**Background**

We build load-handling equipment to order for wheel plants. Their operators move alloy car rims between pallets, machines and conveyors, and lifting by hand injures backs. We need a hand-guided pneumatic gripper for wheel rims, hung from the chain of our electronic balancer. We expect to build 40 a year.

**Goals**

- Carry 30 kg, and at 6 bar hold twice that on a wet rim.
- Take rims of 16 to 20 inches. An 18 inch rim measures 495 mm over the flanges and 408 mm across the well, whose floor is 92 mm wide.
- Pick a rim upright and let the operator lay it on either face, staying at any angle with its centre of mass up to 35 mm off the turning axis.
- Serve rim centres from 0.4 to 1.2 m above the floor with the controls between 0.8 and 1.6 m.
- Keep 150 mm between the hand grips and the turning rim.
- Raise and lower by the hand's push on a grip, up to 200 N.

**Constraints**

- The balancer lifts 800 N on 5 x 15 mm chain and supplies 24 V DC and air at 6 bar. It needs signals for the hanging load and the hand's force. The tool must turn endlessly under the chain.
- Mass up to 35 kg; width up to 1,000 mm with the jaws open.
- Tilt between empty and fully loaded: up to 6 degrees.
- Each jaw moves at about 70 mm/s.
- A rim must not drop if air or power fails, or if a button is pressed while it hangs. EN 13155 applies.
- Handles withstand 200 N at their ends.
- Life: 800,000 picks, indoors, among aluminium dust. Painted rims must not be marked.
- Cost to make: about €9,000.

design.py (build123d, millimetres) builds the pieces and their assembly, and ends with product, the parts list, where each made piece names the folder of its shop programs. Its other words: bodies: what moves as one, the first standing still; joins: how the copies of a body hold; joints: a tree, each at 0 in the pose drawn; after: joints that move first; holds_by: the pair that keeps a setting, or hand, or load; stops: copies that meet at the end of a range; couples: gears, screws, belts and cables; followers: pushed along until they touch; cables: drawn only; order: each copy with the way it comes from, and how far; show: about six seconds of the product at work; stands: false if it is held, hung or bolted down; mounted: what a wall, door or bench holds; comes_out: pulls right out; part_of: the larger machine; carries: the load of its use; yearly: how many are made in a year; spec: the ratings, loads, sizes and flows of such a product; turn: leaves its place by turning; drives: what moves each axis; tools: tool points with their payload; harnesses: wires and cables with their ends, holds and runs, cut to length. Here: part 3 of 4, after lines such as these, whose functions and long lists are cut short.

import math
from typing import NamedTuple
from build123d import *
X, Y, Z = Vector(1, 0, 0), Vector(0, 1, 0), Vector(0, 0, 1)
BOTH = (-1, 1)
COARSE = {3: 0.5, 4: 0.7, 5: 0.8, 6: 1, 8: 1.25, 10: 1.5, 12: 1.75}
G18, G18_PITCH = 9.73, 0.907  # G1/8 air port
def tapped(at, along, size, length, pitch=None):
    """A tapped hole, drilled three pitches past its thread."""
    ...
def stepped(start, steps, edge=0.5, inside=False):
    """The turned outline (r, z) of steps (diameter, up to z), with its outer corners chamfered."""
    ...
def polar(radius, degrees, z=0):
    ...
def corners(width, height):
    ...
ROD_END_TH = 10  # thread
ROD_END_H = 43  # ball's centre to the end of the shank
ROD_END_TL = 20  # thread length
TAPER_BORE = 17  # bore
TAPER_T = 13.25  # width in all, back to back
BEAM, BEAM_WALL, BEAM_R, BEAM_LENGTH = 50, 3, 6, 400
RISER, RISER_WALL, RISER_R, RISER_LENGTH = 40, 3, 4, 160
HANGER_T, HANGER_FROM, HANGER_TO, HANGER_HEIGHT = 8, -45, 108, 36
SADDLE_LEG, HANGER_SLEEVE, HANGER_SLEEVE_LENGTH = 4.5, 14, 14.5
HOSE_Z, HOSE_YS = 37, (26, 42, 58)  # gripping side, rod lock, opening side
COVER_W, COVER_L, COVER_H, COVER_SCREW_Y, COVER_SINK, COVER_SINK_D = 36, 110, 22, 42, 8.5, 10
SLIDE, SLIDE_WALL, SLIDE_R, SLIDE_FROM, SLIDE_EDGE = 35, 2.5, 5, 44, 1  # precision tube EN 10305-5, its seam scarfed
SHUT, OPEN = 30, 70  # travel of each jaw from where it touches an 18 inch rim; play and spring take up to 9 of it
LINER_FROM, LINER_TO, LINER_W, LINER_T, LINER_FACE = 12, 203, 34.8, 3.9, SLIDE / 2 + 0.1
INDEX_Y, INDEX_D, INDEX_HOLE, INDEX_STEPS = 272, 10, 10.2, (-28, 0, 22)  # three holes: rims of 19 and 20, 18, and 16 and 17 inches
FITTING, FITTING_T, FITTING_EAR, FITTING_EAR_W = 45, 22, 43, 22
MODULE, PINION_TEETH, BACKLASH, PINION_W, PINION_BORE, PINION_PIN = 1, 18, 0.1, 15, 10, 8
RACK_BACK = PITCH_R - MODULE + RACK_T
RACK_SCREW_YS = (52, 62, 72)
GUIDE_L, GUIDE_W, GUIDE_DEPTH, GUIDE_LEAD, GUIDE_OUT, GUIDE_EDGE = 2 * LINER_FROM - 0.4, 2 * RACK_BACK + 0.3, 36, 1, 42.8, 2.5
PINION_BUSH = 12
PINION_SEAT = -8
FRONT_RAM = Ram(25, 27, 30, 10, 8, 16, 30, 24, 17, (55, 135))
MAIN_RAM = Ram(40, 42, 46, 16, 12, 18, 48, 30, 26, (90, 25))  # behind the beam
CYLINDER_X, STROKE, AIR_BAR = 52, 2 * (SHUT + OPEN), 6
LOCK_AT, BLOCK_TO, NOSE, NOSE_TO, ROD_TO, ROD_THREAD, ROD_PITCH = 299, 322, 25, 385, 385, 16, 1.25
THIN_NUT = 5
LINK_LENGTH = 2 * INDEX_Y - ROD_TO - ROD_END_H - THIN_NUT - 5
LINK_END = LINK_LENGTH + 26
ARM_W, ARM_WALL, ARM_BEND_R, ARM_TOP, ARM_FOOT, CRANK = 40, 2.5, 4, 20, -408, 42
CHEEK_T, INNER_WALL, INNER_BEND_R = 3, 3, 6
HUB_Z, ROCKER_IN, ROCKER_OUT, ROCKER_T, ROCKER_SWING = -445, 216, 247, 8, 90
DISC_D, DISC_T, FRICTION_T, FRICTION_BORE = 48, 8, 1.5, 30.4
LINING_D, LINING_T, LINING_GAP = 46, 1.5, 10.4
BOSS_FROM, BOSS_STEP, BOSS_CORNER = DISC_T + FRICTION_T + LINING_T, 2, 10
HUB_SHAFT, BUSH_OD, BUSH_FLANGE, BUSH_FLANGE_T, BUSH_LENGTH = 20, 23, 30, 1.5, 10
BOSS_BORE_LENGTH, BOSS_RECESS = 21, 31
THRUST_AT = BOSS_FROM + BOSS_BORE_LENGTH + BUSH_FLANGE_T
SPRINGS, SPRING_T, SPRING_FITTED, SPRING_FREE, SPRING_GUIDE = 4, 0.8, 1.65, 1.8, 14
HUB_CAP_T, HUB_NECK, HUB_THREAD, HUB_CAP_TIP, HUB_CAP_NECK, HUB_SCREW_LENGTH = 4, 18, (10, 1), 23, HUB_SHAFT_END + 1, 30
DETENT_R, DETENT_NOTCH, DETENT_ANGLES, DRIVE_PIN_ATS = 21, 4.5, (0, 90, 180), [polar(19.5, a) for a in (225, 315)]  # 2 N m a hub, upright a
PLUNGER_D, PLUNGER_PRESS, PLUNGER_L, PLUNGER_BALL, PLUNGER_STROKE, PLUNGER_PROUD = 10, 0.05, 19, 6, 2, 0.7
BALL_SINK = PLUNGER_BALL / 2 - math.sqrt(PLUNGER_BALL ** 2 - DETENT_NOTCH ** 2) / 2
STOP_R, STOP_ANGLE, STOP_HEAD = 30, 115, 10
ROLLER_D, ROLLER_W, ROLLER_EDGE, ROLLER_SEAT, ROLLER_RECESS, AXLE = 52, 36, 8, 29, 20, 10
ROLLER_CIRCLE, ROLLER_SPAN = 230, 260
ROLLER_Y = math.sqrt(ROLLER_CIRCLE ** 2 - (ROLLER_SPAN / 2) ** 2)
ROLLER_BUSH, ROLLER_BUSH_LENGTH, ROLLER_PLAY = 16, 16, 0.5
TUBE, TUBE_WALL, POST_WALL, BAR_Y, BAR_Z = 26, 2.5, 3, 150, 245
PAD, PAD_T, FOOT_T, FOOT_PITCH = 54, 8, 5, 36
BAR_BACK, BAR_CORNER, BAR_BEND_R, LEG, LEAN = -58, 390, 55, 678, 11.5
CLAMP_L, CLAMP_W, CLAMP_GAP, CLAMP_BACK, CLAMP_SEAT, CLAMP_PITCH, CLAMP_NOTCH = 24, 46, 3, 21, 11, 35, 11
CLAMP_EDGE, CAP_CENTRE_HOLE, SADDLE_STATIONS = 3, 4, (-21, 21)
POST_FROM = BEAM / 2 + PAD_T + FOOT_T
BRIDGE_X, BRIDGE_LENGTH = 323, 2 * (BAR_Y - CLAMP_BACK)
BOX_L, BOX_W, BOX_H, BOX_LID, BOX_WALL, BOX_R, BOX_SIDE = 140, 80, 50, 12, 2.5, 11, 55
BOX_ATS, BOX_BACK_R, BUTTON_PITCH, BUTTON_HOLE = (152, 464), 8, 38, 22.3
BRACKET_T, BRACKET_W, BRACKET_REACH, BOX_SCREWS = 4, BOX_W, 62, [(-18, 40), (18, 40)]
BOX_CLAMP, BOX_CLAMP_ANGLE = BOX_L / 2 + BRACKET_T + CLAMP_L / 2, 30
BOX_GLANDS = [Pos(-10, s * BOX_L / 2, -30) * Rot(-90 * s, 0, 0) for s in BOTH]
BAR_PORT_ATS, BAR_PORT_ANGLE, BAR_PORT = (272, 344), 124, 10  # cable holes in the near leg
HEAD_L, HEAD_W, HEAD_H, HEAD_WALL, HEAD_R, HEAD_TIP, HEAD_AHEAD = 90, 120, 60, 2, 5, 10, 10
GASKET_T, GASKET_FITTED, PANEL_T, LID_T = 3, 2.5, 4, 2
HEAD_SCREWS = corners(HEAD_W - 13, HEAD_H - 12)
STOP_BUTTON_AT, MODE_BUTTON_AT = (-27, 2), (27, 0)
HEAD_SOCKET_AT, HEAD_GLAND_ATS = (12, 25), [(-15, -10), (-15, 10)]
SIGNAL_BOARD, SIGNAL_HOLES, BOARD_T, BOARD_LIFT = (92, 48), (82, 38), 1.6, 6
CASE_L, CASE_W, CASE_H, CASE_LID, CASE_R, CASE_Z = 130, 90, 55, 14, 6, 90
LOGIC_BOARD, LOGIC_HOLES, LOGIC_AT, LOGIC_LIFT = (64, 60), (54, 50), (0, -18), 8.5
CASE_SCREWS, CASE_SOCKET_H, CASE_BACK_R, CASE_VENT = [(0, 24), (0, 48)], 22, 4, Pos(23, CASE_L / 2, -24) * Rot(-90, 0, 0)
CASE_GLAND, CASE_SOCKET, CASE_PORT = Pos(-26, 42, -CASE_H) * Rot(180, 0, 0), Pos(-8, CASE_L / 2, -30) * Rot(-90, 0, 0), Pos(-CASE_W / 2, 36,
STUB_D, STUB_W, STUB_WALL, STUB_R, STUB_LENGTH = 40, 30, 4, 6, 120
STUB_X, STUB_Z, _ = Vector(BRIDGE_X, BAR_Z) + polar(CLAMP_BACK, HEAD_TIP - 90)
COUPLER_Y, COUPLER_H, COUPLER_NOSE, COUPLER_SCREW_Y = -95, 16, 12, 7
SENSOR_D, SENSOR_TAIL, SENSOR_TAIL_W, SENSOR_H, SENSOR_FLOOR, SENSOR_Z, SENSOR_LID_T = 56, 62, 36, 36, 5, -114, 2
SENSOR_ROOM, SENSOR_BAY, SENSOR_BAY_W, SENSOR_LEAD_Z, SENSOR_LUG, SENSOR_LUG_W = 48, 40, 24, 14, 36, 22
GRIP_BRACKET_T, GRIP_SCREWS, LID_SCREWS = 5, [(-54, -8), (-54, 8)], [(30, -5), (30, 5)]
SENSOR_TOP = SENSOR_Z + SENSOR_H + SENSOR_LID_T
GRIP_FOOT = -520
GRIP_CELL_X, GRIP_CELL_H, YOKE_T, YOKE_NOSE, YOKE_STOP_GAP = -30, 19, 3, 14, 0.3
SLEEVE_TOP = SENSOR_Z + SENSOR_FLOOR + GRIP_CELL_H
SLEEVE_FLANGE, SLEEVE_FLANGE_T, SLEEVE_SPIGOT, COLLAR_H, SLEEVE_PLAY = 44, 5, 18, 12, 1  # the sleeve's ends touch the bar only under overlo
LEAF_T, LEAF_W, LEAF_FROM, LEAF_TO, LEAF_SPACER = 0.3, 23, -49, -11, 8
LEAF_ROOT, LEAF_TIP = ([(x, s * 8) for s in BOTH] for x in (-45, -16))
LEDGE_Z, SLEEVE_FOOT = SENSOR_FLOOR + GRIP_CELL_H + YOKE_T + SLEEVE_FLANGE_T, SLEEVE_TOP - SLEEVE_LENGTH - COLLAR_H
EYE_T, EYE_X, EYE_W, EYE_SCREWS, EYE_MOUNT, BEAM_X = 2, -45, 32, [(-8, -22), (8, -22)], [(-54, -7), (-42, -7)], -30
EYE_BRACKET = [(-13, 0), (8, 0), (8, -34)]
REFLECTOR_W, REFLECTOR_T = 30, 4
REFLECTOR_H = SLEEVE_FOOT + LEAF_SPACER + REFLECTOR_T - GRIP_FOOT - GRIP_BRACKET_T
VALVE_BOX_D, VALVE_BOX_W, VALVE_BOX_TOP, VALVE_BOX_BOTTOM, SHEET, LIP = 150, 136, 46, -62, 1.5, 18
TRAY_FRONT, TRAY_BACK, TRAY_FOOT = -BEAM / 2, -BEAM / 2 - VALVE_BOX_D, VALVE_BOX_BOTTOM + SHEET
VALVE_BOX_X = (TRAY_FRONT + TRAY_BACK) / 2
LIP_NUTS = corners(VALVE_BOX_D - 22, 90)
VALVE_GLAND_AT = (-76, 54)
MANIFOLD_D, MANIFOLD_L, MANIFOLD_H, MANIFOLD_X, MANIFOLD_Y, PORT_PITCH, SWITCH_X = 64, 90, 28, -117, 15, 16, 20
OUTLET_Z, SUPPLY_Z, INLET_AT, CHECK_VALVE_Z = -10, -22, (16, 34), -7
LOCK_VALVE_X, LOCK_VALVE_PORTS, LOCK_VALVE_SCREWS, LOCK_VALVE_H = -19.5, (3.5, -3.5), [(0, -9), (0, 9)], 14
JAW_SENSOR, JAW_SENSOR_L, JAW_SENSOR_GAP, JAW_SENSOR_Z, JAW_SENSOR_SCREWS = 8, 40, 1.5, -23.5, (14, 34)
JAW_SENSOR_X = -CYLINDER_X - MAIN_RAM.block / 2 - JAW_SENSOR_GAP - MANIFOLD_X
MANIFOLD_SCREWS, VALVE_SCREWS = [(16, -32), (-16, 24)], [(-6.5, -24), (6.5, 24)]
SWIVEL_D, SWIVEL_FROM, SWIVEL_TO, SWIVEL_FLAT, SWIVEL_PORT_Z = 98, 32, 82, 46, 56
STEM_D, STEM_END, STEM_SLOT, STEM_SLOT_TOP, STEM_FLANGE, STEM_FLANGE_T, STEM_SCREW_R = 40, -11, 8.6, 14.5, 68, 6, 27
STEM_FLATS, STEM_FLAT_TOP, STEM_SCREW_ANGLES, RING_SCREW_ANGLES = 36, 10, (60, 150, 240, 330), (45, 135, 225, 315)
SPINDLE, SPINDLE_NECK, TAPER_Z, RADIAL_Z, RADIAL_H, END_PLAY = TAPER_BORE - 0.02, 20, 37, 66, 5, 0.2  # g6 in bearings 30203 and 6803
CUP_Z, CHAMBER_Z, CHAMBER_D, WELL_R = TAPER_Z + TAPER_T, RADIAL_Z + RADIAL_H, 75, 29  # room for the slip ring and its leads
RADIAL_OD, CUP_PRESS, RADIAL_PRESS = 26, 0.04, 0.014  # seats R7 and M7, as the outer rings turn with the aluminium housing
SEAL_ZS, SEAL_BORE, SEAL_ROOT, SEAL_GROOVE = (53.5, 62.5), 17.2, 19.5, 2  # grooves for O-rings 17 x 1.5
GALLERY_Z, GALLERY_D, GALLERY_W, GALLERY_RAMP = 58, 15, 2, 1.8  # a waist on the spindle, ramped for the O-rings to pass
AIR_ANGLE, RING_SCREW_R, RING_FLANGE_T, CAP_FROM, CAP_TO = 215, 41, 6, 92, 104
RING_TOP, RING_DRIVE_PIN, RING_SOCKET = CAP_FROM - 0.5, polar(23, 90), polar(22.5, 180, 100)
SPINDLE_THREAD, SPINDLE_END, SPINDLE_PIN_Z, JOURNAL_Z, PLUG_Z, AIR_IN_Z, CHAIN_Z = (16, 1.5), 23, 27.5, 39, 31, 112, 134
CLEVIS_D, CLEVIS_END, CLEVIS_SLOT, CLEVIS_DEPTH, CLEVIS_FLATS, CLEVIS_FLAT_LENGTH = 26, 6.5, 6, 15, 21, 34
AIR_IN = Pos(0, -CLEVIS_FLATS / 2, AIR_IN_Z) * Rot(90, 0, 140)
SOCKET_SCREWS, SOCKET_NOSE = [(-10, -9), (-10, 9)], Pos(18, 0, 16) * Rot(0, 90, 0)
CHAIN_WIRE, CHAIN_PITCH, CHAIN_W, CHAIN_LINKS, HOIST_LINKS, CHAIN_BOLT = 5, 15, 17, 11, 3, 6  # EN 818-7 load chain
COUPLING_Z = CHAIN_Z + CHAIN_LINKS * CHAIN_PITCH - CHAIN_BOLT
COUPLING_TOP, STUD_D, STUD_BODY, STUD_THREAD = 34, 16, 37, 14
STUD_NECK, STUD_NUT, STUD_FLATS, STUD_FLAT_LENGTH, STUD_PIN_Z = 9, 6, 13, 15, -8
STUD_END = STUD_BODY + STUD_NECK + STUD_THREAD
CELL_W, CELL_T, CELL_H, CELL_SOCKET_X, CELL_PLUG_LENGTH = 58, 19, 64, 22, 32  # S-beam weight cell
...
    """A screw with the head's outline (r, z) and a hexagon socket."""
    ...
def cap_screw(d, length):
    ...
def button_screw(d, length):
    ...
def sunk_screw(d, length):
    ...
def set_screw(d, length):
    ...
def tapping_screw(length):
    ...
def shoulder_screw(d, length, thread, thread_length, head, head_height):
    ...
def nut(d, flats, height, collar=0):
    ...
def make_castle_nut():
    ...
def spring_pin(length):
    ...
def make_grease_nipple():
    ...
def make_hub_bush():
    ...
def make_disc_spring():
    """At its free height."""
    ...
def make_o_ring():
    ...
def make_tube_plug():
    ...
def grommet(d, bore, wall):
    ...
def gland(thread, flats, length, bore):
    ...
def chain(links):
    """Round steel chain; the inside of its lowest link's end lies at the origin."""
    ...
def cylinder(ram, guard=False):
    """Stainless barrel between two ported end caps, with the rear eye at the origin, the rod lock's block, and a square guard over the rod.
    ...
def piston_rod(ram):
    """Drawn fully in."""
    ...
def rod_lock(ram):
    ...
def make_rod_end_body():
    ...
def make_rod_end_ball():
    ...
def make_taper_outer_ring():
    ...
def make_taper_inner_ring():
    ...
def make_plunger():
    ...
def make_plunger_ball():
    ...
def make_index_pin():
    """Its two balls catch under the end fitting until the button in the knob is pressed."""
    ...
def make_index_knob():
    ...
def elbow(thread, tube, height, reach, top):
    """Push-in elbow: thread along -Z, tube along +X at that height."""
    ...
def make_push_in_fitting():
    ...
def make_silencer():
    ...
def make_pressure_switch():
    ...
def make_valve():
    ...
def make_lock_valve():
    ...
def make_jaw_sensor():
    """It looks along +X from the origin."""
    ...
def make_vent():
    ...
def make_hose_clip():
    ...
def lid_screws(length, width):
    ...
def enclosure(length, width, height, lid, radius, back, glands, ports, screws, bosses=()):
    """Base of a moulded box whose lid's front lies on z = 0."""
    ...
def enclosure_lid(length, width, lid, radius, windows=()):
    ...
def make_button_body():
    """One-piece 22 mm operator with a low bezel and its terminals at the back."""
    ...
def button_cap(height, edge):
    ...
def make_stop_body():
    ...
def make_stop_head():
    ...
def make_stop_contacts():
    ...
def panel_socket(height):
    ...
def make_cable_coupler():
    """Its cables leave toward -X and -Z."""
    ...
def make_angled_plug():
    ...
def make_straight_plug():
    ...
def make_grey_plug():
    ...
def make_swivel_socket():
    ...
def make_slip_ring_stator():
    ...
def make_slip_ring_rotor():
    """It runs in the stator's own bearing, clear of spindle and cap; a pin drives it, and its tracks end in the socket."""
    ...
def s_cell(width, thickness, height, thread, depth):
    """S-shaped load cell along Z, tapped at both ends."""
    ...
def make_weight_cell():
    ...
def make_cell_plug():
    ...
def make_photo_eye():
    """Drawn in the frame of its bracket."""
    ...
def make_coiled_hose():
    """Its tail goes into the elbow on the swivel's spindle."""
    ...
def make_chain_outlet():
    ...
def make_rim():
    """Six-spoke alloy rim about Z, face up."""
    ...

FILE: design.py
# ---------------------------------------------------------------- Places

FLIP, TO_X, TO_Y, FROM_Y = Rot(180, 0, 0), Rot(0, 90, 0), Rot(-90, 0, 0), Rot(90, 0, 0)
FACING = Plane.YZ.location  # own x along the beam, own y up, own z toward the operator
SUNK = Pos(0, 0, -0.05)  # a countersunk head lies just under its face

JAWS = [TOOL * Rot(0, 0, 180), TOOL]
LINERS, NIPPLES = ([TOOL * place for place in places] for places in (LINER_WALLS, NIPPLE_PLACES))
RACK_SCREWS = [jaw * Pos(SLIDE / 2, y, 0) * TO_X * SUNK for jaw in JAWS for y in RACK_SCREW_YS]
COVER_SCREWS = [TOOL * Pos(0, s * COVER_SCREW_Y, COVER_SINK - BEAM / 2 - COVER_H) * FLIP for s in BOTH]
PINION = TOOL * Pos(0, 0, PINION_SEAT + 0.1)
BEAM_SIDES, RAMS = [TOOL, TOOL * Rot(0, 180, 0)], [FRONT_RAM, MAIN_RAM]
CYLINDERS = [side * Pos(CYLINDER_X, INDEX_Y, 0) * FROM_Y for side in BEAM_SIDES]
ROD_ENDS = [axis * Pos(0, 0, 2 * INDEX_Y) * Rot(0, 0, 90) for axis in CYLINDERS]
EYES = [side * Pos(FITTING_EAR, s * INDEX_Y, 0) * TO_X for s in BOTH for side in BEAM_SIDES]
LOCKS = [side * Pos(CYLINDER_X, INDEX_Y - LOCK_AT, 0) for side in BEAM_SIDES]
PORT_ELBOWS = [axis * port * Rot(0, 0, turn) for axis, ram, turns in zip(CYLINDERS, RAMS, ((180, 180), (250, 180))) for port, turn in zip(ram.ports, turns)]
HOSE_GROMMETS = [TOOL * Pos(x, y, HOSE_Z) * TO_X for x in (RISER / 2, RISER_WALL - RISER / 2) for y in HOSE_YS]
HOSE_CLIP = TOOL * Pos(HOSE_CLIP_AT) * TO_X * Rot(0, 0, 180)
INDEX_PINS = [jaw * Pos(0, INDEX_Y, FITTING / 2) for jaw in JAWS]

MANIFOLD = TOOL * Pos(MANIFOLD_X, MANIFOLD_Y, VALVE_BOX_TOP - SHEET)
VALVE = MANIFOLD * Pos(0, 0, -MANIFOLD_H)
LOCK_VALVE, JAW_EYE = VALVE * Pos(LOCK_VALVE_X, 0, 0), MANIFOLD * Pos(JAW_SENSOR_X, -MANIFOLD_L / 2, JAW_SENSOR_Z) * FROM_Y
GALLERY_PLUGS = [MANIFOLD * Pos(MANIFOLD_D / 2, 0, SUPPLY_Z) * TO_X, MANIFOLD * Pos(INLET_AT[0], MANIFOLD_L / 2, SUPPLY_Z) * TO_Y]
OUTLETS = [MANIFOLD * Pos(MANIFOLD_D / 2, k * PORT_PITCH, OUTLET_Z) * TO_X for k in (-1, 0, 1)]
SILENCERS = [MANIFOLD * Pos(-MANIFOLD_D / 2, k * PORT_PITCH, OUTLET_Z) * Rot(0, -90, 0) for k in (-2, 2)]

SWITCH = MANIFOLD * Pos(SWITCH_X, -PORT_PITCH, -MANIFOLD_H) * FLIP
SMALL_ELBOWS = [*[lock * Pos(0, 0, ram.lock_top) * Rot(0, 0, turn) for lock, ram, turn in zip(LOCKS, RAMS, (-90, 0))],
                *[MANIFOLD * Pos(-MANIFOLD_D / 2, k * PORT_PITCH, OUTLET_Z) * Rot(0, -90, 180) for k in (-1, 0, 1)], HANG * AIR_IN]
SWIVEL_ELBOW, MANIFOLD_ELBOW = HANG * Rot(0, 0, AIR_ANGLE) * Pos(AIR_FLAT, 0, GALLERY_Z) * TO_X * Rot(0, 0, 180), MANIFOLD * Pos(*INLET_AT) * Rot(0, 0, -30)
LIPS = [TOOL * Pos(VALVE_BOX_X + x, y, TRAY_FOOT) for x, y in LIP_NUTS]

HUBS = [jaw * Pos(0, ROCKER_OUT, HUB_Z) * TO_Y for jaw in JAWS]
BOSSES = [hub * Pos(0, 0, BOSS_FROM) * FLIP for hub in HUBS]
HUB_BUSHES = [boss * end for boss in BOSSES for end in (Pos(), Pos(0, 0, -BOSS_BORE_LENGTH) * FLIP)]
HUB_SPRINGS = [hub * Pos(0, 0, THRUST_AT + 1 + (k + 0.5) * SPRING_FITTED) * Rot(180 * (k % 2), 0, 0) * Pos(0, 0, -SPRING_FREE / 2) for hub in HUBS for k in range(SPRINGS)]
PLUNGER_BALLS = [boss * Pos(0, DETENT_R, LINING_T + BALL_SINK - PLUNGER_BALL / 2) for boss in BOSSES]
AXLES = [jaw * Pos(0, ROLLER_Y, HUB_Z + s * ROLLER_SPAN / 2) * TO_X for jaw in JAWS for s in BOTH]
ROLLERS = [axle * side * Pos(0, 0, (ROCKER_T + ROLLER_PLAY) / 2) for axle in AXLES for side in (Pos(), FLIP)]

POSTS = [TOOL * Pos(0, s * BAR_Y, POST_FROM) for s in BOTH]
BARS = [TOOL * Pos(0, s * BAR_Y, BAR_Z) for s in BOTH]
NEAR_LEG, FAR_LEG = (bar * LEG_ON_BAR for bar in BARS)
BRIDGE = TOOL * Pos(BRIDGE_X, 0, BAR_Z) * Rot(0, -HEAD_TIP, 0)
SADDLES = [*[bar * FLIP for bar in BARS], BRIDGE * Rot(0, 0, 90)]
BASES = [*[bar * Plane((BRIDGE_X, 0, 0), X, -s * Y).location for bar, s in zip(BARS, BOTH)],
         *[NEAR_LEG * Plane((0, 0, -at - s * BOX_CLAMP), Z, polar(1, BOX_CLAMP_ANGLE)).location for at, s in zip(BOX_ATS, BOTH)],
         *[FAR_LEG * Plane((0, 0, z + CLAMP_L / 2), Z, -X).location for z in (SENSOR_TOP, GRIP_FOOT)]]
SADDLE_CAPS = [saddle * Pos(x, 0, 0) * FLIP for saddle in SADDLES for x in SADDLE_STATIONS]
CAPS, POST_CAPS = [*SADDLE_CAPS[:4], *[base * FLIP for base in BASES]], SADDLE_CAPS[4:]
CLAMP_SCREWS = [cap * Pos(0, s * CLAMP_PITCH / 2, CLAMP_SEAT) for cap in CAPS + POST_CAPS for s in BOTH]
TUBE_PLUGS = [bar * end for bar in BARS for end in (Pos(BAR_BACK, 0, 0) * Rot(0, -90, 0), LEG_ON_BAR * Pos(0, 0, -LEG) * FLIP)]

BOXES = [NEAR_LEG * Pos(0, BOX_SIDE, -at) * FACING for at in BOX_ATS]
BOX_FEET = [BOXES[0], BOXES[1] * Rot(0, 0, 180)]
HEAD = BRIDGE * Pos(HEAD_AHEAD, 0, CLAMP_BACK + HEAD_H / 2)
PANEL, HEAD_BACK = (HEAD * Pos(s * (HEAD_L / 2 + GASKET_FITTED + PANEL_T), 0, 0) * FACING for s in (1, -1))
SIGNAL = HEAD_BACK * Pos(0, 0, PANEL_T + BOARD_LIFT)
STOP_BUTTON = PANEL * Pos(*STOP_BUTTON_AT, 1)
BUTTONS = [*[box * Pos(0, k * BUTTON_PITCH, 0) for box in BOXES for k in (1, 0, -1)], PANEL * Pos(*MODE_BUTTON_AT)]
BUTTON_NUTS = [place * Pos(0, 0, -wall) * FLIP for place, wall in zip([*BUTTONS, PANEL * Pos(*STOP_BUTTON_AT)], [LID_T] * 6 + [PANEL_T] * 2)]
HEAD_SOCKET = HEAD * Pos(*HEAD_SOCKET_AT, HEAD_H / 2)
HEAD_PLUG = HEAD_SOCKET * Pos(0, 0, 2) * Rot(0, 0, 240)
STUB = TOOL * Pos(STUB_X, 0, STUB_Z)
COUPLER = TOOL * Pos(BRIDGE_X, COUPLER_Y, BAR_Z - TUBE / 2)
CASE = TOOL * Pos(STUB_X + STUB_D / 2 + CASE_H, 0, CASE_Z) * FACING
LOGIC = CASE * Pos(*LOGIC_AT, BOX_WALL + LOGIC_LIFT - CASE_H)
BOX_PORT = BOXES[0].inverse() * CASE * CASE_PORT * Pos(0, 0, BAR_Y - BOX_SIDE - (BOX_W + CASE_W) / 2) * FLIP
GROMMETS = [*[BARS[0] * port for port in BAR_PORTS], CASE * CASE_PORT, BOXES[0] * BOX_PORT]
GLANDS = [*[box * place for box, place in zip(BOXES, BOX_GLANDS)], CASE * CASE_GLAND, TOOL * Pos(*VALVE_GLAND_AT, VALVE_BOX_TOP)]
GLAND_NUTS = [place * Pos(0, 0, -wall) * FLIP for place, wall in zip([*GLANDS, HEAD_SOCKET, CASE * CASE_SOCKET, CASE * CASE_VENT], [BOX_WALL] * 3 + [SHEET, HEAD_WALL] + [BOX_WALL] * 2)]

SENSOR = FAR_LEG * Pos(0, 0, SENSOR_Z)
EYE = SENSOR * Pos(EYE_X, 0, 0) * Rot(0, 0, 90)
SMALL_GLANDS = [*[HEAD * Pos(x, HEAD_W / 2, z) * TO_Y for x, z in HEAD_GLAND_ATS], SENSOR * Pos(-SENSOR_TAIL, 0, SENSOR_LEAD_Z) * Rot(0, -90, 0)]
REFLECTOR = FAR_LEG * Pos(0, 0, GRIP_FOOT + GRIP_BRACKET_T)
LEAVES = [SENSOR * Pos(0, 0, LEDGE_Z), FAR_LEG * Pos(0, 0, SLEEVE_FOOT) * FLIP]

SOCKETS = [HANG * Pos(0, s * SWIVEL_FLAT, SWIVEL_PORT_Z) * Rot(-90 * s, 0, 0) for s in BOTH]
GREY_PLUGS = [SOCKETS[0] * SOCKET_NOSE, CASE * CASE_SOCKET * Pos(0, 0, CASE_SOCKET_H)]
STRAIGHT_PLUGS = [SOCKETS[1] * SOCKET_NOSE, HANG * Pos(RING_SOCKET)]
TAPER = HANG * Pos(0, 0, CUP_Z) * FLIP
CELL = HANG * Pos(0, 0, CELL_Z)
CELL_PLUG = CELL * Pos(CELL_SOCKET_X, 0, CELL_H / 2)
COUPLINGS = [CELL * Rot(0, turn, 0) * Pos(0, 0, COUPLING_Z - CELL_Z) for turn in (0, 180)]
CHAIN_BOLTS = [place * FROM_Y for place in (HANG * Pos(0, 0, CHAIN_Z), *COUPLINGS)]
CELL_COVERS = [CELL * Rot(0, 0, turn) * FROM_Y for turn in (0, 180)]
OUTLET = COUPLINGS[1] * FLIP * Pos(0, 0, 24 + HEADROOM)

if __name__ == "__main__":
    def copies(piece, places):
        return [place * piece for place in places]

    def shifted(places, z):
        return [place * Pos(0, 0, z) for place in places]

    def pattern(place, points, z=0, turn=Pos()):
        return [place * Pos(*point, z) * turn for point in points]

    button_body, button_windows = make_button_body(), [(0, k * BUTTON_PITCH) for k in (-1, 0, 1)]
    board_bosses = [(LOGIC_AT[0] + x, LOGIC_AT[1] + y) for x, y in corners(*LOGIC_HOLES)]
    box_screws = [*[p for foot in BOX_FEET for p in pattern(foot, BOX_SCREWS, BOX_WALL - BOX_H)], *pattern(CASE, CASE_SCREWS, BOX_WALL - CASE_H)]
    assembly = Compound(children=[
        TOOL * make_beam(),  # Beam-1
        TOOL * make_hanger_tube(),  # Hanger tube-1
        TOOL * Pos(0, HANGER_T / 2, 0) * FROM_Y * make_hanger_plate(),  # Hanger plate-1
        *copies(make_post_pad(), shifted(POSTS, -FOOT_T - PAD_T)),  # Post pad
        *copies(make_liner(), LINERS),  # Liner
        *copies(make_liner_shim(), shifted(LINERS, LINER_T)),  # Liner shim
        *copies(make_grease_nipple(), NIPPLES),  # Grease nipple
        *copies(make_slide(), JAWS),  # Slide
        *copies(make_end_fitting(), [TOOL * Pos(0, s * INDEX_Y, 0) * FROM_Y for s in BOTH]),  # End fitting
        *copies(make_rack(), JAWS),  # Rack
        *copies(make_rack_shim(), [jaw * Pos(RACK_BACK, 0, 0) * TO_X for jaw in JAWS]),  # Rack shim
        TOOL * Plane((0, 0, -GUIDE_OUT / 2), Y, -Z).location * make_rack_guide(),  # Rack guide-1
        *copies(sunk_screw(3, 8), RACK_SCREWS),  # Rack screw
        PINION * make_pinion(),  # Pinion-1
        PINION * ring(PINION_BORE, PINION_PIN + 0.02, PINION_BUSH, (PINION_W - PINION_BUSH) / 2),  # Pinion bush-1
        TOOL * Pos(0, 0, PINION_SEAT) * shoulder_screw(PINION_PIN, 16, 6, 11, 13, 5.5),  # Pinion pin-1
        TOOL * make_lower_cover(),  # Lower cover-1
        *copies(cap_screw(5, 16), COVER_SCREWS),  # Cover screw
        *copies(nut(5, 8, 4.7), [TOOL * Pos(0, s * COVER_SCREW_Y, -BEAM / 2) * FLIP for s in BOTH]),  # Cover nut
        CYLINDERS[0] * cylinder(FRONT_RAM, guard=True),  # Cylinder-1
        CYLINDERS[0] * Pos(0, 0, 2 * SHUT) * piston_rod(FRONT_RAM),  # Piston rod-1
        LOCKS[0] * rod_lock(FRONT_RAM),  # Rod lock-1
        CYLINDERS[0] * Pos(0, 0, ROD_TO) * make_rod_link(),  # Rod link-1
        CYLINDERS[1] * cylinder(MAIN_RAM),  # Main cylinder-1
        CYLINDERS[1] * Pos(0, 0, 2 * SHUT) * piston_rod(MAIN_RAM),  # Main piston rod-1
        LOCKS[1] * rod_lock(MAIN_RAM),  # Main rod lock-1
        CYLINDERS[1] * Pos(0, 0, ROD_TO) * make_main_rod_link(),  # Main rod link-1
        *copies(nut(10, 16, THIN_NUT), shifted(ROD_ENDS, -ROD_END_H - THIN_NUT)),  # Rod nut
        *copies(make_rod_end_body(), ROD_ENDS),  # Rod end
        *copies(make_rod_end_ball(), ROD_ENDS),  # Rod end ball
        *copies(ring(20, 10.5, 2), EYES),  # Eye washer
        *copies(shoulder_screw(10, 16, 8, 13, 16, 7), EYES),  # Eye pin
        *copies(elbow(G18, 4, *PORT_ELBOW), PORT_ELBOWS),  # Port elbow
        *copies(elbow(5, 4, *SMALL_ELBOW), SMALL_ELBOWS),  # Small elbow
        SWIVEL_ELBOW * elbow(G18, 6, *LONG_ELBOW),  # Swivel elbow-1
        MANIFOLD_ELBOW * elbow(G18, 6, *SHORT_ELBOW),  # Manifold elbow-1
        *copies(grommet(8, 4, RISER_WALL), HOSE_GROMMETS),  # Hose grommet
        HOSE_CLIP * make_hose_clip(),  # Hose clip-1
        HOSE_CLIP * Pos(0, 0, 1.6) * cap_screw(3, 6),  # Clip screw-1

        TOOL * make_valve_tray(),  # Valve tray-1
        TOOL * Pos(VALVE_BOX_X, 0, 0) * Rot(0, 0, 90) * make_valve_cover(),  # Valve cover-1
        *copies(turned([(2.7, -0.9), (2.7, 0), (3.95, 0), (3.95, 2)], [(2, -0.9), (2, 2)]), shifted(LIPS, SHEET)),  # Clinch nut
        *copies(button_screw(4, 8), [lip * Pos(0, 0, -SHEET) * FLIP for lip in LIPS]),  # Valve cover screw
        MANIFOLD * make_manifold(),  # Manifold-1
        *copies(button_screw(4, 10), pattern(MANIFOLD, MANIFOLD_SCREWS, SHEET)),  # Manifold screw
        VALVE * make_valve(),  # Valve-1
        *copies(cap_screw(3, 30), pattern(VALVE, VALVE_SCREWS, -VALVE_H, FLIP)),  # Valve screw
        *copies(make_push_in_fitting(), OUTLETS),  # Push-in fitting
        *copies(make_silencer(), SILENCERS),  # Silencer
        SWITCH * make_pressure_switch(),  # Pressure switch-1
        MANIFOLD * Pos(*INLET_AT, CHECK_VALVE_Z) * ring(G18, 3, 7, -7),  # Non-return valve-1
        *copies(screw(6, 5, [(3, 0), (4.5, 0), (4.5, 2.2)], 3, 3), GALLERY_PLUGS),  # Gallery plug
        LOCK_VALVE * make_lock_valve(),  # Lock valve-1
        *copies(cap_screw(3, 20), pattern(LOCK_VALVE, LOCK_VALVE_SCREWS, -LOCK_VALVE_H, FLIP)),  # Lock valve screw
        JAW_EYE * make_jaw_sensor(),  # Jaw sensor-1
        *copies(cap_screw(3, 14), pattern(JAW_EYE, [(-x, 0) for x in JAW_SENSOR_SCREWS], JAW_SENSOR)),  # Jaw sensor screw

        *copies(make_arm_cheek(), [jaw * Pos(x, 0, 0) * FACING for jaw in JAWS for x in (-ARM_W / 2, ARM_W / 2 - CHEEK_T)]),  # Arm cheek
        *copies(make_arm_outer_strip(), [jaw * Rot(0, 0, 90) for jaw in JAWS]),  # Arm outer strip
        *copies(make_arm_inner_strip(), [jaw * Rot(0, 0, 90) for jaw in JAWS]),  # Arm inner strip
        *copies(make_arm_spigot(), JAWS),  # Arm spigot
        *copies(make_hub_boss(), BOSSES),  # Hub boss
        *copies(make_index_pin(), INDEX_PINS),  # Index pin
        *copies(make_index_knob(), INDEX_PINS),  # Index knob
        *copies(make_hub_bush(), HUB_BUSHES),  # Hub bush
        *copies(cap_screw(6, 10), [boss * Pos(polar(STOP_R, STOP_ANGLE)) for boss in BOSSES]),  # Stop screw
        *copies(make_rocker(), [jaw * Pos(-ROCKER_T / 2, 0, HUB_Z) * FACING for jaw in JAWS]),  # Rocker
        *copies(make_rocker_disc(), shifted(BOSSES, LINING_T + FRICTION_T)),  # Rocker disc
        *copies(make_hub_shaft(), HUBS),  # Hub shaft
        *copies(make_friction_disc(), shifted(BOSSES, LINING_T)),  # Friction disc
        *copies(spring_pin(8), [boss * Pos(at) for boss in shifted(BOSSES, LINING_T + 4.5) for at in DRIVE_PIN_ATS]),  # Disc pin
        *copies(make_friction_lining(), BOSSES),  # Friction lining
        *copies(make_plunger(), [boss * Pos(0, DETENT_R, PLUNGER_PROUD) for boss in BOSSES]),  # Plunger
        *copies(make_plunger_ball(), PLUNGER_BALLS),  # Plunger ball
        *copies(cap_screw(5, 16), [boss * Pos(PLUNGER_SCREW_AT) * TO_X * FLIP for boss in BOSSES]),  # Plunger screw
        *copies(ring(30, HUB_SHAFT + 0.1, 1), shifted(HUBS, THRUST_AT)),  # Thrust washer
        *copies(make_disc_spring(), HUB_SPRINGS),  # Disc spring
        *copies(make_hub_cap(), HUBS),  # Hub cap
        *copies(set_screw(5, HUB_SCREW_LENGTH), shifted(HUBS, HUB_SCREW_TOP)),  # Hub screw
        *copies(make_roller_axle(), AXLES),  # Roller axle
        *copies(make_roller(), ROLLERS),  # Roller
        *copies(ring(ROLLER_BUSH, AXLE + 0.02, ROLLER_BUSH_LENGTH), shifted(ROLLERS, ROLLER_SEAT - ROLLER_BUSH_LENGTH)),  # Roller bush
        *copies(ring(18, 6.4, 1.6), shifted(ROLLERS, ROLLER_SEAT + ROLLER_PLAY / 2)),  # Roller washer
        *copies(button_screw(6, 12), shifted(ROLLERS, ROLLER_SEAT + ROLLER_PLAY / 2 + 1.6)),  # Roller screw
        TOOL * Pos(0, 0, HUB_Z) * TO_X * make_rim(),  # Rim-1

        *copies(make_post_foot(), shifted(POSTS, -FOOT_T)),  # Post foot
        *copies(make_post(), POSTS),  # Post
        *copies(cap_screw(6, 12), [p for post in POSTS for p in pattern(post, corners(FOOT_PITCH, FOOT_PITCH))]),  # Foot screw
        BARS[0] * make_button_handlebar(),  # Button handlebar-1
        BARS[1] * make_sleeve_handlebar(),  # Sleeve handlebar-1
        *copies(make_tube_plug(), TUBE_PLUGS),  # Tube plug
        *copies(grommet(BAR_PORT, 7.5, TUBE_WALL), GROMMETS[:2]),  # Grommet
        *copies(grommet(BAR_PORT, 4.8, BOX_WALL), GROMMETS[2:]),  # Box grommet
        TOOL * Pos(BRIDGE_X, 0, BAR_Z) * FROM_Y * make_bridge(),  # Bridge-1
        COUPLER * make_cable_coupler(),  # Cable coupler-1
        COUPLER * Pos(0, COUPLER_SCREW_Y, -COUPLER_H) * FLIP * cap_screw(3, 20),  # Coupler screw-1
        *copies(make_clamp_saddle(), SADDLES),  # Clamp saddle
        *copies(make_clamp_base(), BASES),  # Clamp base
        *copies(make_clamp_cap(), CAPS),  # Clamp cap
        *copies(make_post_cap(), POST_CAPS),  # Post cap
        *copies(cap_screw(6, 25), CLAMP_SCREWS),  # Clamp screw

        *copies(make_box_bracket(), [foot * Rot(0, 0, 90) for foot in BOX_FEET]),  # Box bracket
        BOXES[0] * enclosure(BOX_L, BOX_W, BOX_H, BOX_LID, BOX_R, BOX_BACK_R, BOX_GLANDS[:1], [BOX_PORT], BOX_SCREWS),  # Upper button box-1
        BOXES[1] * enclosure(BOX_L, BOX_W, BOX_H, BOX_LID, BOX_R, BOX_BACK_R, BOX_GLANDS[1:], [], [(x, -y) for x, y in BOX_SCREWS]),  # Lower button box-1
        *copies(enclosure_lid(BOX_L, BOX_W, BOX_LID, BOX_R, button_windows), BOXES),  # Button box lid
        *copies(ring(9, 4.3, 0.8), box_screws),  # Box washer
        *copies(button_screw(4, 8), shifted(box_screws, 0.8)),  # Box screw
        *copies(tapping_screw(16), [*[p for box in BOXES for p in pattern(box, lid_screws(BOX_L, BOX_W), -LID_SINK)], *pattern(CASE, lid_screws(CASE_L, CASE_W), -LID_SINK)]),  # Lid screw
        *copies(button_body, BUTTONS[0:6:3]),  # Grip button
        *copies(button_cap(5, 1), BUTTONS[0:6:3]),  # Grip button cap
        *copies(button_body, BUTTONS[1:6:3]),  # Release button
        *copies(button_cap(5, 1), BUTTONS[1:6:3]),  # Release button cap
        *copies(button_body, BUTTONS[2:6:3]),  # Lamp
        *copies(button_cap(8, 4), BUTTONS[2:6:3]),  # Lamp lens
        BUTTONS[6] * button_body,  # Mode button-1
        BUTTONS[6] * button_cap(14, 3),  # Mode button cap-1
        *copies(ring(27, 22, 5), BUTTON_NUTS),  # Button nut
        *copies(gland(12, 15, GLAND_LENGTH, CABLE), GLANDS),  # Gland
        *copies(nut(12, 15, 3), GLAND_NUTS),  # Gland nut
        *copies(gland(8, 11, SMALL_GLAND_LENGTH, LEAD), SMALL_GLANDS),  # Small gland
        SMALL_GLANDS[2] * ring(8.3, LEAD + 0.2, 9, SENSOR_BAY - SENSOR_TAIL),  # Lead bush-1
        *copies(nut(8, 11, 3), [g * Pos(0, 0, -HEAD_WALL) * FLIP for g in SMALL_GLANDS[:2]]),  # Small gland nut

        HEAD * make_head_shell(),  # Head shell-1
        PANEL * Pos(0, 0, -PANEL_T) * make_head_panel(),  # Head panel-1
        HEAD_BACK * make_head_back(),  # Head back-1
        *copies(make_head_gasket(), [HEAD_BACK * Pos(0, 0, PANEL_T), PANEL * Pos(0, 0, -PANEL_T - GASKET_T)]),  # Head gasket
        *copies(nut(4, 7, HEAD_L + 2 * GASKET_FITTED), pattern(HEAD_BACK, HEAD_SCREWS, PANEL_T)),  # Head spacer
        *copies(button_screw(4, 10), [*pattern(HEAD_BACK, HEAD_SCREWS, 0, FLIP), *pattern(PANEL, HEAD_SCREWS)]),  # Head screw
        *copies(ring(4.2, 3, PANEL_T + BOARD_LIFT), pattern(HEAD_BACK, corners(*SIGNAL_HOLES))),  # Board standoff
        SIGNAL * make_signal_board(),  # Signal board-1
        *copies(button_screw(3, 6), pattern(SIGNAL, corners(*SIGNAL_HOLES), BOARD_T)),  # Signal board screw
        PANEL * Pos(*STOP_BUTTON_AT) * ring(45, BUTTON_HOLE, 1),  # Stop legend-1
        STOP_BUTTON * make_stop_body(),  # Emergency stop-1
        STOP_BUTTON * make_stop_head(),  # Emergency stop head-1
        STOP_BUTTON * make_stop_contacts(),  # Emergency stop contacts-1
        HEAD_SOCKET * panel_socket(2),  # Head socket-1
        HEAD_PLUG * make_angled_plug(),  # Angled plug-1
        STUB * make_enclosure_post(),  # Enclosure post-1
        CASE * CASE_SOCKET * panel_socket(CASE_SOCKET_H),  # Enclosure socket-1
        CASE * enclosure(CASE_L, CASE_W, CASE_H, CASE_LID, CASE_R, CASE_BACK_R, [CASE_GLAND, CASE_SOCKET, CASE_VENT], [CASE_PORT], CASE_SCREWS, board_bosses),  # Enclosure-1
        CASE * CASE_VENT * make_vent(),  # Enclosure vent-1
        CASE * enclosure_lid(CASE_L, CASE_W, CASE_LID, CASE_R),  # Enclosure lid-1
        LOGIC * make_interlock_board(),  # Interlock board-1
        *copies(tapping_screw(9.5), pattern(LOGIC, corners(*LOGIC_HOLES), BOARD_T)),  # Interlock board screw

        *copies(make_grip_bracket(), [FAR_LEG * Pos(0, 0, z) for z in (SENSOR_TOP, GRIP_FOOT)]),  # Grip bracket
        SENSOR * make_sensor_housing(),  # Sensor housing-1
        SENSOR * Pos(0, 0, SENSOR_H) * make_sensor_lid(),  # Sensor lid-1
        *copies(button_screw(3, 8), pattern(FAR_LEG, LID_SCREWS, SENSOR_TOP)),  # Sensor lid screw
        *copies(cap_screw(4, 16), pattern(FAR_LEG, GRIP_SCREWS, SENSOR_TOP + GRIP_BRACKET_T)),  # Sensor screw
        SENSOR * Pos(GRIP_CELL_X, 0, SENSOR_FLOOR + GRIP_CELL_H / 2) * Rot(0, 0, 90) * s_cell(16, GRIP_CELL_T, GRIP_CELL_H, 3, 4),  # Handle cell-1
        SENSOR * Pos(GRIP_CELL_X, 0, 0) * FLIP * SUNK * sunk_screw(3, 8),  # Cell screw-1
        FAR_LEG * Pos(GRIP_CELL_X, 0, SLEEVE_TOP + YOKE_T) * cap_screw(3, 6),  # Yoke screw-1
        FAR_LEG * Pos(0, 0, SLEEVE_TOP) * make_sleeve(),  # Sleeve-1
        FAR_LEG * Pos(0, 0, SLEEVE_TOP) * make_sleeve_yoke(),  # Sleeve yoke-1
        FAR_LEG * Pos(0, 0, SLEEVE_TOP + YOKE_T) * make_sleeve_bush(),  # Sleeve bush-1
        LEAVES[1] * Pos(0, 0, -COLLAR_H) * make_sleeve_collar(),  # Sleeve collar-1
        *copies(make_sleeve_leaf(), LEAVES),  # Sleeve leaf
        *copies(button_screw(3, 5), [*pattern(LEAVES[0], LEAF_ROOT + LEAF_TIP, LEAF_T), *pattern(LEAVES[1], LEAF_TIP, LEAF_T)]),  # Leaf screw
        LEAVES[1] * FLIP * make_leaf_spacer(),  # Leaf spacer-1
        *copies(button_screw(3, 12), pattern(LEAVES[1], LEAF_ROOT, LEAF_T)),  # Spacer screw
        SENSOR * Pos(YOKE_STOP_AT) * TO_X * cap_screw(4, 16),  # Yoke stop screw-1
        EYE * make_eye_bracket(),  # Eye bracket-1
        *copies(button_screw(3, 8), pattern(SENSOR, EYE_MOUNT, -EYE_T, FLIP)),  # Eye bracket screw
        EYE * make_photo_eye(),  # Photo eye-1
        *copies(cap_screw(3, 18), [EYE * Pos(EYE_BRACKET[1][0] - EYE_T - EYE_BODY, y, z) * Rot(0, -90, 0) for y, z in EYE_SCREWS]),  # Photo eye screw
        *copies(nut(3, 5.5, 2.4, 4), [EYE * Pos(EYE_BRACKET[1][0], y, z) * TO_X for y, z in EYE_SCREWS]),  # Photo eye nut
        REFLECTOR * make_reflector_bracket(),  # Reflector bracket-1
        *copies(cap_screw(4, 16), pattern(FAR_LEG, GRIP_SCREWS, GRIP_FOOT, FLIP)),  # Reflector screw
        *copies(nut(4, 7, 3.2, 5), pattern(REFLECTOR, GRIP_SCREWS, REFLECTOR_T)),  # Reflector nut
        REFLECTOR * Pos(BEAM_X, 0, REFLECTOR_H) * turned(stepped(0, [(18, 3)])),  # Reflector-1

        HANG * make_swivel_housing(),  # Swivel housing-1
        HANG * make_swivel_stem(),  # Swivel stem-1

        *copies(sunk_screw(5, 16), [HANG * Pos(polar(STEM_SCREW_R, a, SWIVEL_FROM)) * FLIP * SUNK for a in STEM_SCREW_ANGLES]),  # Stem screw
        HANG * FROM_Y * Pos(0, 0, HANGER_T / 2) * make_hanger_sleeve(),  # Hanger sleeve-1
        HANG * FROM_Y * Pos(0, 0, HANGER_T / 2 + HANGER_SLEEVE_LENGTH) * cap_screw(8, 50),  # Hanger bolt-1
        HANG * TO_Y * Pos(0, 0, STEM_FLATS / 2) * nut(8, 13, 6.8, 9.2),  # Hanger nut-1
        HANG * make_swivel_spindle(),  # Swivel spindle-1
        TAPER * make_taper_outer_ring(),  # Taper bearing cup-1
        TAPER * make_taper_inner_ring(),  # Taper bearing cone-1
        HANG * Pos(0, 0, RADIAL_Z) * ring(19.9, TAPER_BORE, RADIAL_H),  # Swivel bearing inner-1
        HANG * Pos(0, 0, RADIAL_Z) * ring(RADIAL_OD, 20.2, RADIAL_H),  # Swivel bearing outer-1
        *copies(make_o_ring(), [HANG * Pos(0, 0, z) for z in SEAL_ZS]),  # Swivel seal
        TAPER * Pos(0, 0, TAPER_T) * make_castle_nut(),  # Spindle nut-1
        HANG * Pos(0, 0, SPINDLE_PIN_Z) * TO_X * spring_pin(24),  # Spindle pin-1
        HANG * Pos(0, 0, PLUG_Z) * FLIP * set_screw(10, 8),  # Spindle plug-1
        HANG * make_slip_ring_stator(),  # Slip ring stator-1
        HANG * make_slip_ring_rotor(),  # Slip ring rotor-1
        *copies(sunk_screw(3, 12), [HANG * Pos(polar(RING_SCREW_R, a, SWIVEL_TO + RING_FLANGE_T)) * SUNK for a in RING_SCREW_ANGLES]),  # Slip ring screw
        HANG * make_swivel_cap(),  # Swivel cap-1
        HANG * Pos(SPINDLE_NECK / 2 + 16, 0, (CAP_FROM + CAP_TO) / 2) * TO_X * set_screw(5, 16),  # Cap screw-1
        *copies(make_swivel_socket(), SOCKETS),  # Swivel socket
        *copies(cap_screw(4, 20), [p for socket in SOCKETS for p in pattern(socket, SOCKET_SCREWS, SOCKET_SEAT)]),  # Socket screw
        *copies(make_grey_plug(), GREY_PLUGS),  # Grey plug
        *copies(make_straight_plug(), STRAIGHT_PLUGS),  # Straight plug

        HANG * Pos(0, 0, CHAIN_Z - CHAIN_BOLT / 2) * chain(CHAIN_LINKS),  # Chain-1
        *copies(make_chain_coupling(), COUPLINGS),  # Chain coupling
        *copies(shoulder_screw(CHAIN_BOLT, 20, 5, 9.5, 10, 4.5), shifted(CHAIN_BOLTS, CLEVIS_FLATS / 2 - 20)),  # Chain bolt
        *copies(nut(5, 8, 4.7, 6.2), [bolt * FLIP * Pos(0, 0, CLEVIS_FLATS / 2) for bolt in CHAIN_BOLTS]),  # Chain nut
        *copies(make_cell_stud(), shifted(COUPLINGS, COUPLING_TOP)),  # Cell stud
        *copies(spring_pin(24), [coupling * TO_X for coupling in shifted(COUPLINGS, COUPLING_TOP + STUD_PIN_Z)]),  # Stud pin
        *copies(nut(12, 18, STUD_NUT), shifted(COUPLINGS, COUPLING_TOP + STUD_BODY + STUD_NECK - STUD_NUT)),  # Stud nut
        CELL * make_weight_cell(),  # Weight cell-1
        CELL_PLUG * make_cell_plug(),  # Cell plug-1
        *copies(make_cell_cover(), CELL_COVERS),  # Cell cover
        *copies(tapping_screw(25), [cover * Pos(-SHELL_SCREW_X, s * SHELL_SCREW_Z, SHELL_SCREW_SEAT) for cover in CELL_COVERS for s in BOTH]),  # Cell cover screw
        COUPLINGS[1] * FLIP * Pos(0, 0, -CHAIN_BOLT / 2) * chain(HOIST_LINKS),  # Hoist chain-1
        HANG * make_coiled_hose(),  # Coiled hose-1
        OUTLET * make_chain_outlet(),  # Chain outlet-1
    ])


# ---------------------------------------------------------------- Product

def at(place, x=0, y=0, z=0):
    """A point of a frame, in the product's coordinates."""
    return [round(v, 3) for v in (place * Pos(x, y, z)).position]


def way(place, direction=Z):
    """A direction of a frame, in the product's coordinates."""
    return [round(v, 7) for v in ((place * Pos(Vector(direction))).position - place.position).normalized()]


def thread(male, d, start, end, pitch=None):
    return {"male": male, "d": d, "pitch": pitch or COARSE[d], "from": list(start), "to": list(end)}


def axial(male, d, start, end, pitch=None, place=Pos()):
    return thread(male, d, at(place, z=start), at(place, z=end), pitch)


def made(material, finish, holes=(), threads=()):
    taps = [thread(False, h["tap"], h["at"], Vector(h["at"]) + Vector(h["along"]) * h["tap_depth"], h["pitch"]) for h in holes if "tap" in h]
    return {"material": material, "finish": finish, "threads": [*taps, *threads]}


def unit(name, material, finish, grams, *threads, **more):
    return {"bought": name, "material": material, "finish": finish, "grams": grams, "threads": list(threads), **more}


def cylinder_pieces(ram, names, grams):
    name, shoulder = f"round air cylinder {ram.bore} x {STROKE}, cushioned, G1/8 in each end cap, spring-applied rod lock, pulls {ram.pull} N at 6 bar", ROD_TO - 2 * SHUT
    return {names[0]: unit(name, "aluminium", YELLOW, grams[0], *[axial(False, G18, 0, -8, G18_PITCH, port) for port in ram.ports]),
            names[1]: unit(name, "steel", "chrome", grams[1], axial(True, ram.thread, shoulder, shoulder + ROD_THREAD, ROD_PITCH)),
            names[2]: unit(name, "steel", BLACKENED, grams[2], axial(False, 5, ram.lock_top, ram.lock_top - 6))}


def clamp_taps(stations):
    return [tapped((x, s * CLAMP_PITCH / 2, CLAMP_GAP), Z, 6, CLAMP_SEAT - CLAMP_GAP + 2) for x in stations for s in BOTH]


S235, S355, DC01, C45, STAINLESS, ALUMINIUM, SHEET_ALUMINIUM, ACETAL = (
    "mild steel S235", "structural steel S355", "steel DC01", "steel C45", "stainless steel 304", "aluminium 6061-T6", "aluminium 5052-H32", "acetal (POM)")
CHROME_MOLY, SPRING_STEEL, URETHANE, EPDM, PET, PHENOLIC = "alloy steel 42CrMo4", "stainless spring steel 301", "TPU", "rubber EPDM", "PET", "bakelite"
YELLOW, BLACKENED, ZINC, BLACK_ANODISED, BLACK, GREY = "#dcd21e paint", "blackened steel", "zinc steel", "black anodised", "black plastic", "#b9b6ae plastic"
ZINC_FLAKE = "zinc flake steel"  # ISO 10683, for class 12.9 screws, which electroplating embrittles
RAM_PIECES = [("Cylinder", "Piston rod", "Rod lock", "Rod link"), ("Main cylinder", "Main piston rod", "Main rod lock", "Main rod link")]
INDEX_UNIT, STOP_UNIT = "ball lock pin 10 x 45, round knob, 43 kN double shear", "emergency stop button 22 mm with a tall collar, 30 mm head, twist release, 2 NC"
RING_UNIT, TAPER_UNIT = "pancake slip ring, bore 20, six tracks on each face, 2 A, flanged, M12 socket on the rotor", "taper roller bearing 30203, 17 x 40 x 13.25"
PLUNGER_UNIT = "press-in ball plunger 10 x 19, steel, heavy spring, 57 to 104 N"
GRIP_UNIT, RELEASE_UNIT, MODE_UNIT = (f"push button 22 mm, one-piece, momentary, {kind}, 1 NO, 24 V 2 A" for kind in ("green", "red", "raised red"))
LAMP_UNIT, BOX_UNIT, CASE_UNIT = "signal lamp 22 mm, LED, 24 V, blue-green", "control station box 140 x 80 x 50, three holes, IP65", "enclosure 130 x 90 x 55, IP65"
ROD_END_UNIT = "female rod end M10, right-hand, bore 10, 14 kN"
BUTTON_THREAD, PLUG_THREAD = axial(True, 22, -1, -12, 1.5), axial(False, 12, 0, 7, 1)

MADE = {
    "Beam": made(S235, YELLOW, BEAM_HOLES),
    "Hanger tube": made(S235, YELLOW, RISER_HOLES),
    "Hanger plate": made(S355, YELLOW),
    "Post pad": made(S235, YELLOW, PAD_HOLES),
    "Liner": made(ACETAL, "#a2a5ab plastic"),
    "Liner shim": made(PET, "white plastic"),
    "Slide": made(S355, BLACKENED),
    "End fitting": made(S355, BLACKENED, FITTING_HOLES),
    "Rack": made(C45, BLACKENED, RACK_HOLES),
    "Rack shim": made(STAINLESS, "stainless steel"),
    "Pinion": made(C45, BLACKENED),
    "Lower cover": made(ALUMINIUM, YELLOW, [PINION_PIN_HOLE]),
    "Rack guide": made(ACETAL, "#a2a5ab plastic"),
    **{names[3]: made(ALUMINIUM, BLACK_ANODISED, [ram.link_hole], [axial(True, ROD_END_TH, LINK_LENGTH + 3, LINK_END)]) for ram, names in zip(RAMS, RAM_PIECES)},
    "Valve tray": made(DC01, YELLOW),
    "Valve cover": made(DC01, YELLOW),
    "Manifold": made(ALUMINIUM, "aluminium", MANIFOLD_HOLES),
    "Arm cheek": made(S355, YELLOW),
    "Arm outer strip": made(S355, YELLOW),
    "Arm inner strip": made(S355, YELLOW),
    "Arm spigot": made(S355, YELLOW),
    "Hub boss": made(S355, YELLOW, [STOP_HOLE, PLUNGER_SCREW_HOLE]),
    "Rocker": made(S355, YELLOW),
    "Rocker disc": made(S355, YELLOW),
    "Hub shaft": made(S355, "steel", [HUB_SHAFT_HOLE]),
    "Friction disc": made(SPRING_STEEL, "stainless steel"),
    "Friction lining": made(PHENOLIC, "#3a2c22 plastic"),  # resin-bonded brake lining, friction 0.4
    "Hub cap": made(C45, BLACKENED, HUB_CAP_HOLES, [axial(True, HUB_THREAD[0], HUB_CAP_TIP, HUB_CAP_NECK - 2, HUB_THREAD[1])]),
    "Roller axle": made(C45, BLACKENED, AXLE_HOLES),
    "Roller": made(URETHANE, "#8a5a1c plastic"),  # cast polyurethane of 90 Shore A
    "Post foot": made(S235, YELLOW),
    "Post": made(S235, YELLOW),
    "Button handlebar": made(STAINLESS, "stainless steel"),
    "Sleeve handlebar": made(STAINLESS, "stainless steel"),
    "Bridge": made(S235, YELLOW, BRIDGE_HOLES),
    "Clamp saddle": made(S355, YELLOW, clamp_taps(SADDLE_STATIONS)),
    "Clamp base": made(S355, YELLOW, clamp_taps([0])),
    "Clamp cap": made(ALUMINIUM, YELLOW),
    "Post cap": made(S355, YELLOW),
    "Box bracket": made(S355, YELLOW, BOX_BRACKET_HOLES),
    "Head shell": made(S235, YELLOW),
    "Head panel": made(SHEET_ALUMINIUM, "aluminium"),
    "Head back": made(SHEET_ALUMINIUM, BLACK_ANODISED),
    "Head gasket": made(EPDM, "black rubber"),
    "Signal board": made("FR4", "green plastic"),
    "Enclosure post": made(S235, YELLOW, STUB_HOLES),
    "Interlock board": made("FR4", "green plastic"),
    "Grip bracket": made(S355, YELLOW),
    "Sensor housing": made(ALUMINIUM, BLACK_ANODISED, SENSOR_TOP_HOLES + SENSOR_JIG_HOLES),
    "Sensor lid": made(SHEET_ALUMINIUM, BLACK_ANODISED),
    "Sleeve": made(ALUMINIUM, BLACK_ANODISED),
    "Sleeve yoke": made(SHEET_ALUMINIUM, BLACK_ANODISED),
    "Sleeve bush": made(ALUMINIUM, BLACK_ANODISED, SLEEVE_BUSH_HOLES),
    "Sleeve collar": made(ALUMINIUM, BLACK_ANODISED, SLEEVE_COLLAR_HOLES),
    "Sleeve leaf": made(SPRING_STEEL, "stainless steel"),
    "Leaf spacer": made(S235, BLACKENED),
    "Eye bracket": made(STAINLESS, "stainless steel"),
    "Reflector bracket": made(STAINLESS, "stainless steel", REFLECTOR_HOLES),
    "Swivel housing": made(ALUMINIUM, "aluminium", SWIVEL_HOLES + SWIVEL_AIR_HOLES),
    "Swivel stem": made(C45, ZINC),
    "Hanger sleeve": made(C45, ZINC),
    "Swivel spindle": made(CHROME_MOLY, ZINC, SPINDLE_HOLES, [axial(True, 16, SPINDLE_END, JOURNAL_Z - 3, 1.5)]),
    "Swivel cap": made(ALUMINIUM, "aluminium", CAP_HOLES),
    "Chain coupling": made(C45, ZINC, [COUPLING_HOLE]),
    "Cell stud": made(C45, ZINC, threads=[axial(True, 12, -STUD_THREAD, -3), axial(True, 12, STUD_BODY + 3, STUD_END)]),
    "Cell cover": made("PA12", YELLOW),
}

STANDARD = {
    "Rack screw": "ISO10642 M3x8", "Cover screw": "ISO4762 M5x16", "Rod nut": "ISO4035 M10", "Eye washer": "ISO7089 M10", "Clip screw": "ISO4762 M3x6",
    "Coupler screw": "ISO4762 M3x20", "Lock valve screw": "ISO4762 M3x20", "Jaw sensor screw": "ISO4762 M3x14", "Hub screw": "ISO4026 M5x30", "Plunger screw": "ISO4762 M5x16",
    "Leaf screw": "ISO7380 M3x5", "Spacer screw": "ISO7380 M3x12", "Yoke stop screw": "ISO4762 M4x16",
    "Clinch nut": "CLINCH M4", "Valve cover screw": "ISO7380 M4x8", "Manifold screw": "ISO7380 M4x10", "Valve screw": "ISO4762 M3x30",
    "Stop screw": "ISO4762 M6x10", "Foot screw": "ISO4762 M6x12", "Clamp screw": "ISO4762 M6x25", "Box screw": "ISO7380 M4x8", "Lid screw": "TAPPING 2.9x16",
    "Head screw": "ISO7380 M4x10", "Board standoff": "STANDOFF M3x10", "Signal board screw": "ISO7380 M3x6", "Interlock board screw": "TAPPING 2.9x9.5",
    "Sensor lid screw": "ISO7380 M3x8", "Sensor screw": "ISO4762 M4x16", "Cell screw": "ISO10642 M3x8", "Yoke screw": "ISO4762 M3x6",
    "Eye bracket screw": "ISO7380 M3x8", "Photo eye screw": "ISO4762 M3x18", "Photo eye nut": "ISO10511 M3",
    "Reflector screw": "ISO4762 M4x16", "Reflector nut": "ISO10511 M4", "Stem screw": "ISO10642 M5x16",
    "Hanger bolt": "ISO4762 M8x50", "Swivel bearing inner": "BEARING 6803", "Swivel bearing outer": "BEARING 6803",
    "Swivel seal": "ORING 17x1.5", "Stud nut": "ISO4035 M12",
    "Slip ring screw": "ISO10642 M3x12", "Cap screw": "ISO4026 M5x16", "Socket screw": "ISO4762 M4x20",
    "Chain nut": "ISO7040 M5", "Cell cover screw": "TAPPING 2.9x25",
}

# The cylinders' rod locks, the slip ring, the swivel sockets and the cable coupler are ordered to these sizes, not from a catalogue
UNITS = {
    "Cover nut": {"bought": "ISO4032 M5", "finish": "steel"},
    "Box washer": {"bought": "NYLON M4"},
    "Roller screw": {"bought": "ISO7380 M6x12", "finish": BLACKENED},
    "Pinion bush": unit("wrapped bush 8 x 10 x 12, PTFE-lined", "bronze", "bronze", 3),
    "Pinion pin": unit("shoulder screw 8 x 16, M6, ISO 7379, 12.9", "steel", BLACKENED, 14, axial(True, 6, 0, -11)),
    "Eye pin": unit("shoulder screw 10 x 16, M8, ISO 7379, 12.9", "steel", ZINC_FLAKE, 25, axial(True, 8, 0, -13)),
    **cylinder_pieces(FRONT_RAM, RAM_PIECES[0], (360, 220, 70)),
    **cylinder_pieces(MAIN_RAM, RAM_PIECES[1], (820, 540, 130)),
    "Rod end": unit(ROD_END_UNIT, "steel", BLACKENED, 55, axial(False, ROD_END_TH, -ROD_END_H, ROD_END_TL - ROD_END_H)),
    "Rod end ball": unit(ROD_END_UNIT, "bearing steel", "chrome", 17),
    "Port elbow": unit("banjo elbow G1/8 for 4 mm air tube, push-in, 10 bar", "brass", BLACK, 12, axial(True, G18, 0, -6, G18_PITCH)),
    "Small elbow": unit("low banjo elbow M5 for 4 mm air tube, push-in, 10 bar", "brass", BLACK, 5, axial(True, 5, 0, -4)),
    "Manifold elbow": unit("low banjo elbow G1/8 for 6 mm air tube, push-in, 10 bar", "brass", BLACK, 11, axial(True, G18, 0, -6, G18_PITCH)),
    "Swivel elbow": unit("long push-in elbow G1/8, 6 mm tube, swivelling, 10 bar", "brass", BLACK, 14, axial(True, G18, 0, -6, G18_PITCH)),
    "Push-in fitting": unit("push-in pneumatic fitting M5, 4 mm tube, straight, 10 bar", "brass", "nickel", 5, axial(True, 5, 0, -4)),
    "Silencer": unit("sintered exhaust silencer M5", "brass", "brass", 3, axial(True, 5, 0, -4)),
    "Pressure switch": unit("pressure switch M5, 1 NO, adjustable, set to close at 5.5 bar, 24 V 0.5 A", "brass", "brass", 20, axial(True, 5, 0, -4)),
    "Valve": unit("pneumatic solenoid valve 5/3 for a sub-base, with its gasket, direct-acting, spring-centred, centre closed, two coils 24 V DC 2.5 W", "aluminium", "aluminium", 95),
    "Lock valve": unit("pneumatic solenoid valve 3/2 for a sub-base, 15 wide, with its gasket, normally closed and venting, 24 V DC 1 W", "PBT-GF30", BLACK, 35),
    "Non-return valve": unit("screw-in non-return valve insert G1/8, soft seat, opens at 0.1 bar, 10 bar", "brass", "brass", 4, axial(True, G18, 0, -7, G18_PITCH)),
    "Gallery plug": unit("blanking plug M6 with sealing ring, 10 bar", "brass", "nickel", 2, axial(True, 6, 0, -5)),
    "Jaw sensor": unit("inductive proximity sensor 8 x 8 x 40, 3 mm on all metals, PNP, 24 V 0.2 A, with leads", "brass", "nickel", 12),
    "Grease nipple": unit("flush grease nipple M6, DIN 3405 A", "steel", ZINC, 2, axial(True, 6, 0, -5.5)),
    "Plunger": unit(PLUNGER_UNIT, "steel", BLACKENED, 9),
    "Plunger ball": unit(PLUNGER_UNIT, "hardened steel", "steel", 1),
    "Disc pin": unit("spring pin 3 x 8 ISO 8752", "spring steel", BLACKENED, 0.3),
    "Hose grommet": unit("push-in rubber grommet 8 x 4", "rubber", "black rubber", 0.3),
    "Grommet": unit("push-in rubber grommet 10 x 7.5", "rubber", "black rubber", 0.3),
    "Box grommet": unit("push-in rubber sealing grommet 10, for 4 to 5 mm", "rubber", "black rubber", 0.5),
    "Lead bush": unit("rubber cable bush 8 x 3 x 9", "rubber", "black rubber", 0.5),
    "Hose clip": unit("nylon P-clip for 4 mm tube", "PA6", BLACK, 1),
    "Index pin": unit(INDEX_UNIT, "stainless steel", "stainless steel", 62),
    "Index knob": unit(INDEX_UNIT, "PA6", BLACK, 6),
    "Hub bush": unit("flanged composite bush 20 x 23 x 11.5, flange 30", "bronze", "bronze", 12),
    "Thrust washer": unit("hardened thrust washer 20 x 30 x 1", "steel", "steel", 3),
    "Disc spring": unit("disc spring DIN 2093 C, 28 x 14.2 x 0.8, 801 N", "spring steel", BLACKENED, 3, flexible=True),
    "Roller bush": unit("oil-soaked bush ISO 2795, 10 x 16 x 16", "bronze", "bronze", 13),
    "Roller washer": unit("large washer ISO 7093 M6, 6.4 x 18 x 1.6", "steel", BLACKENED, 3),
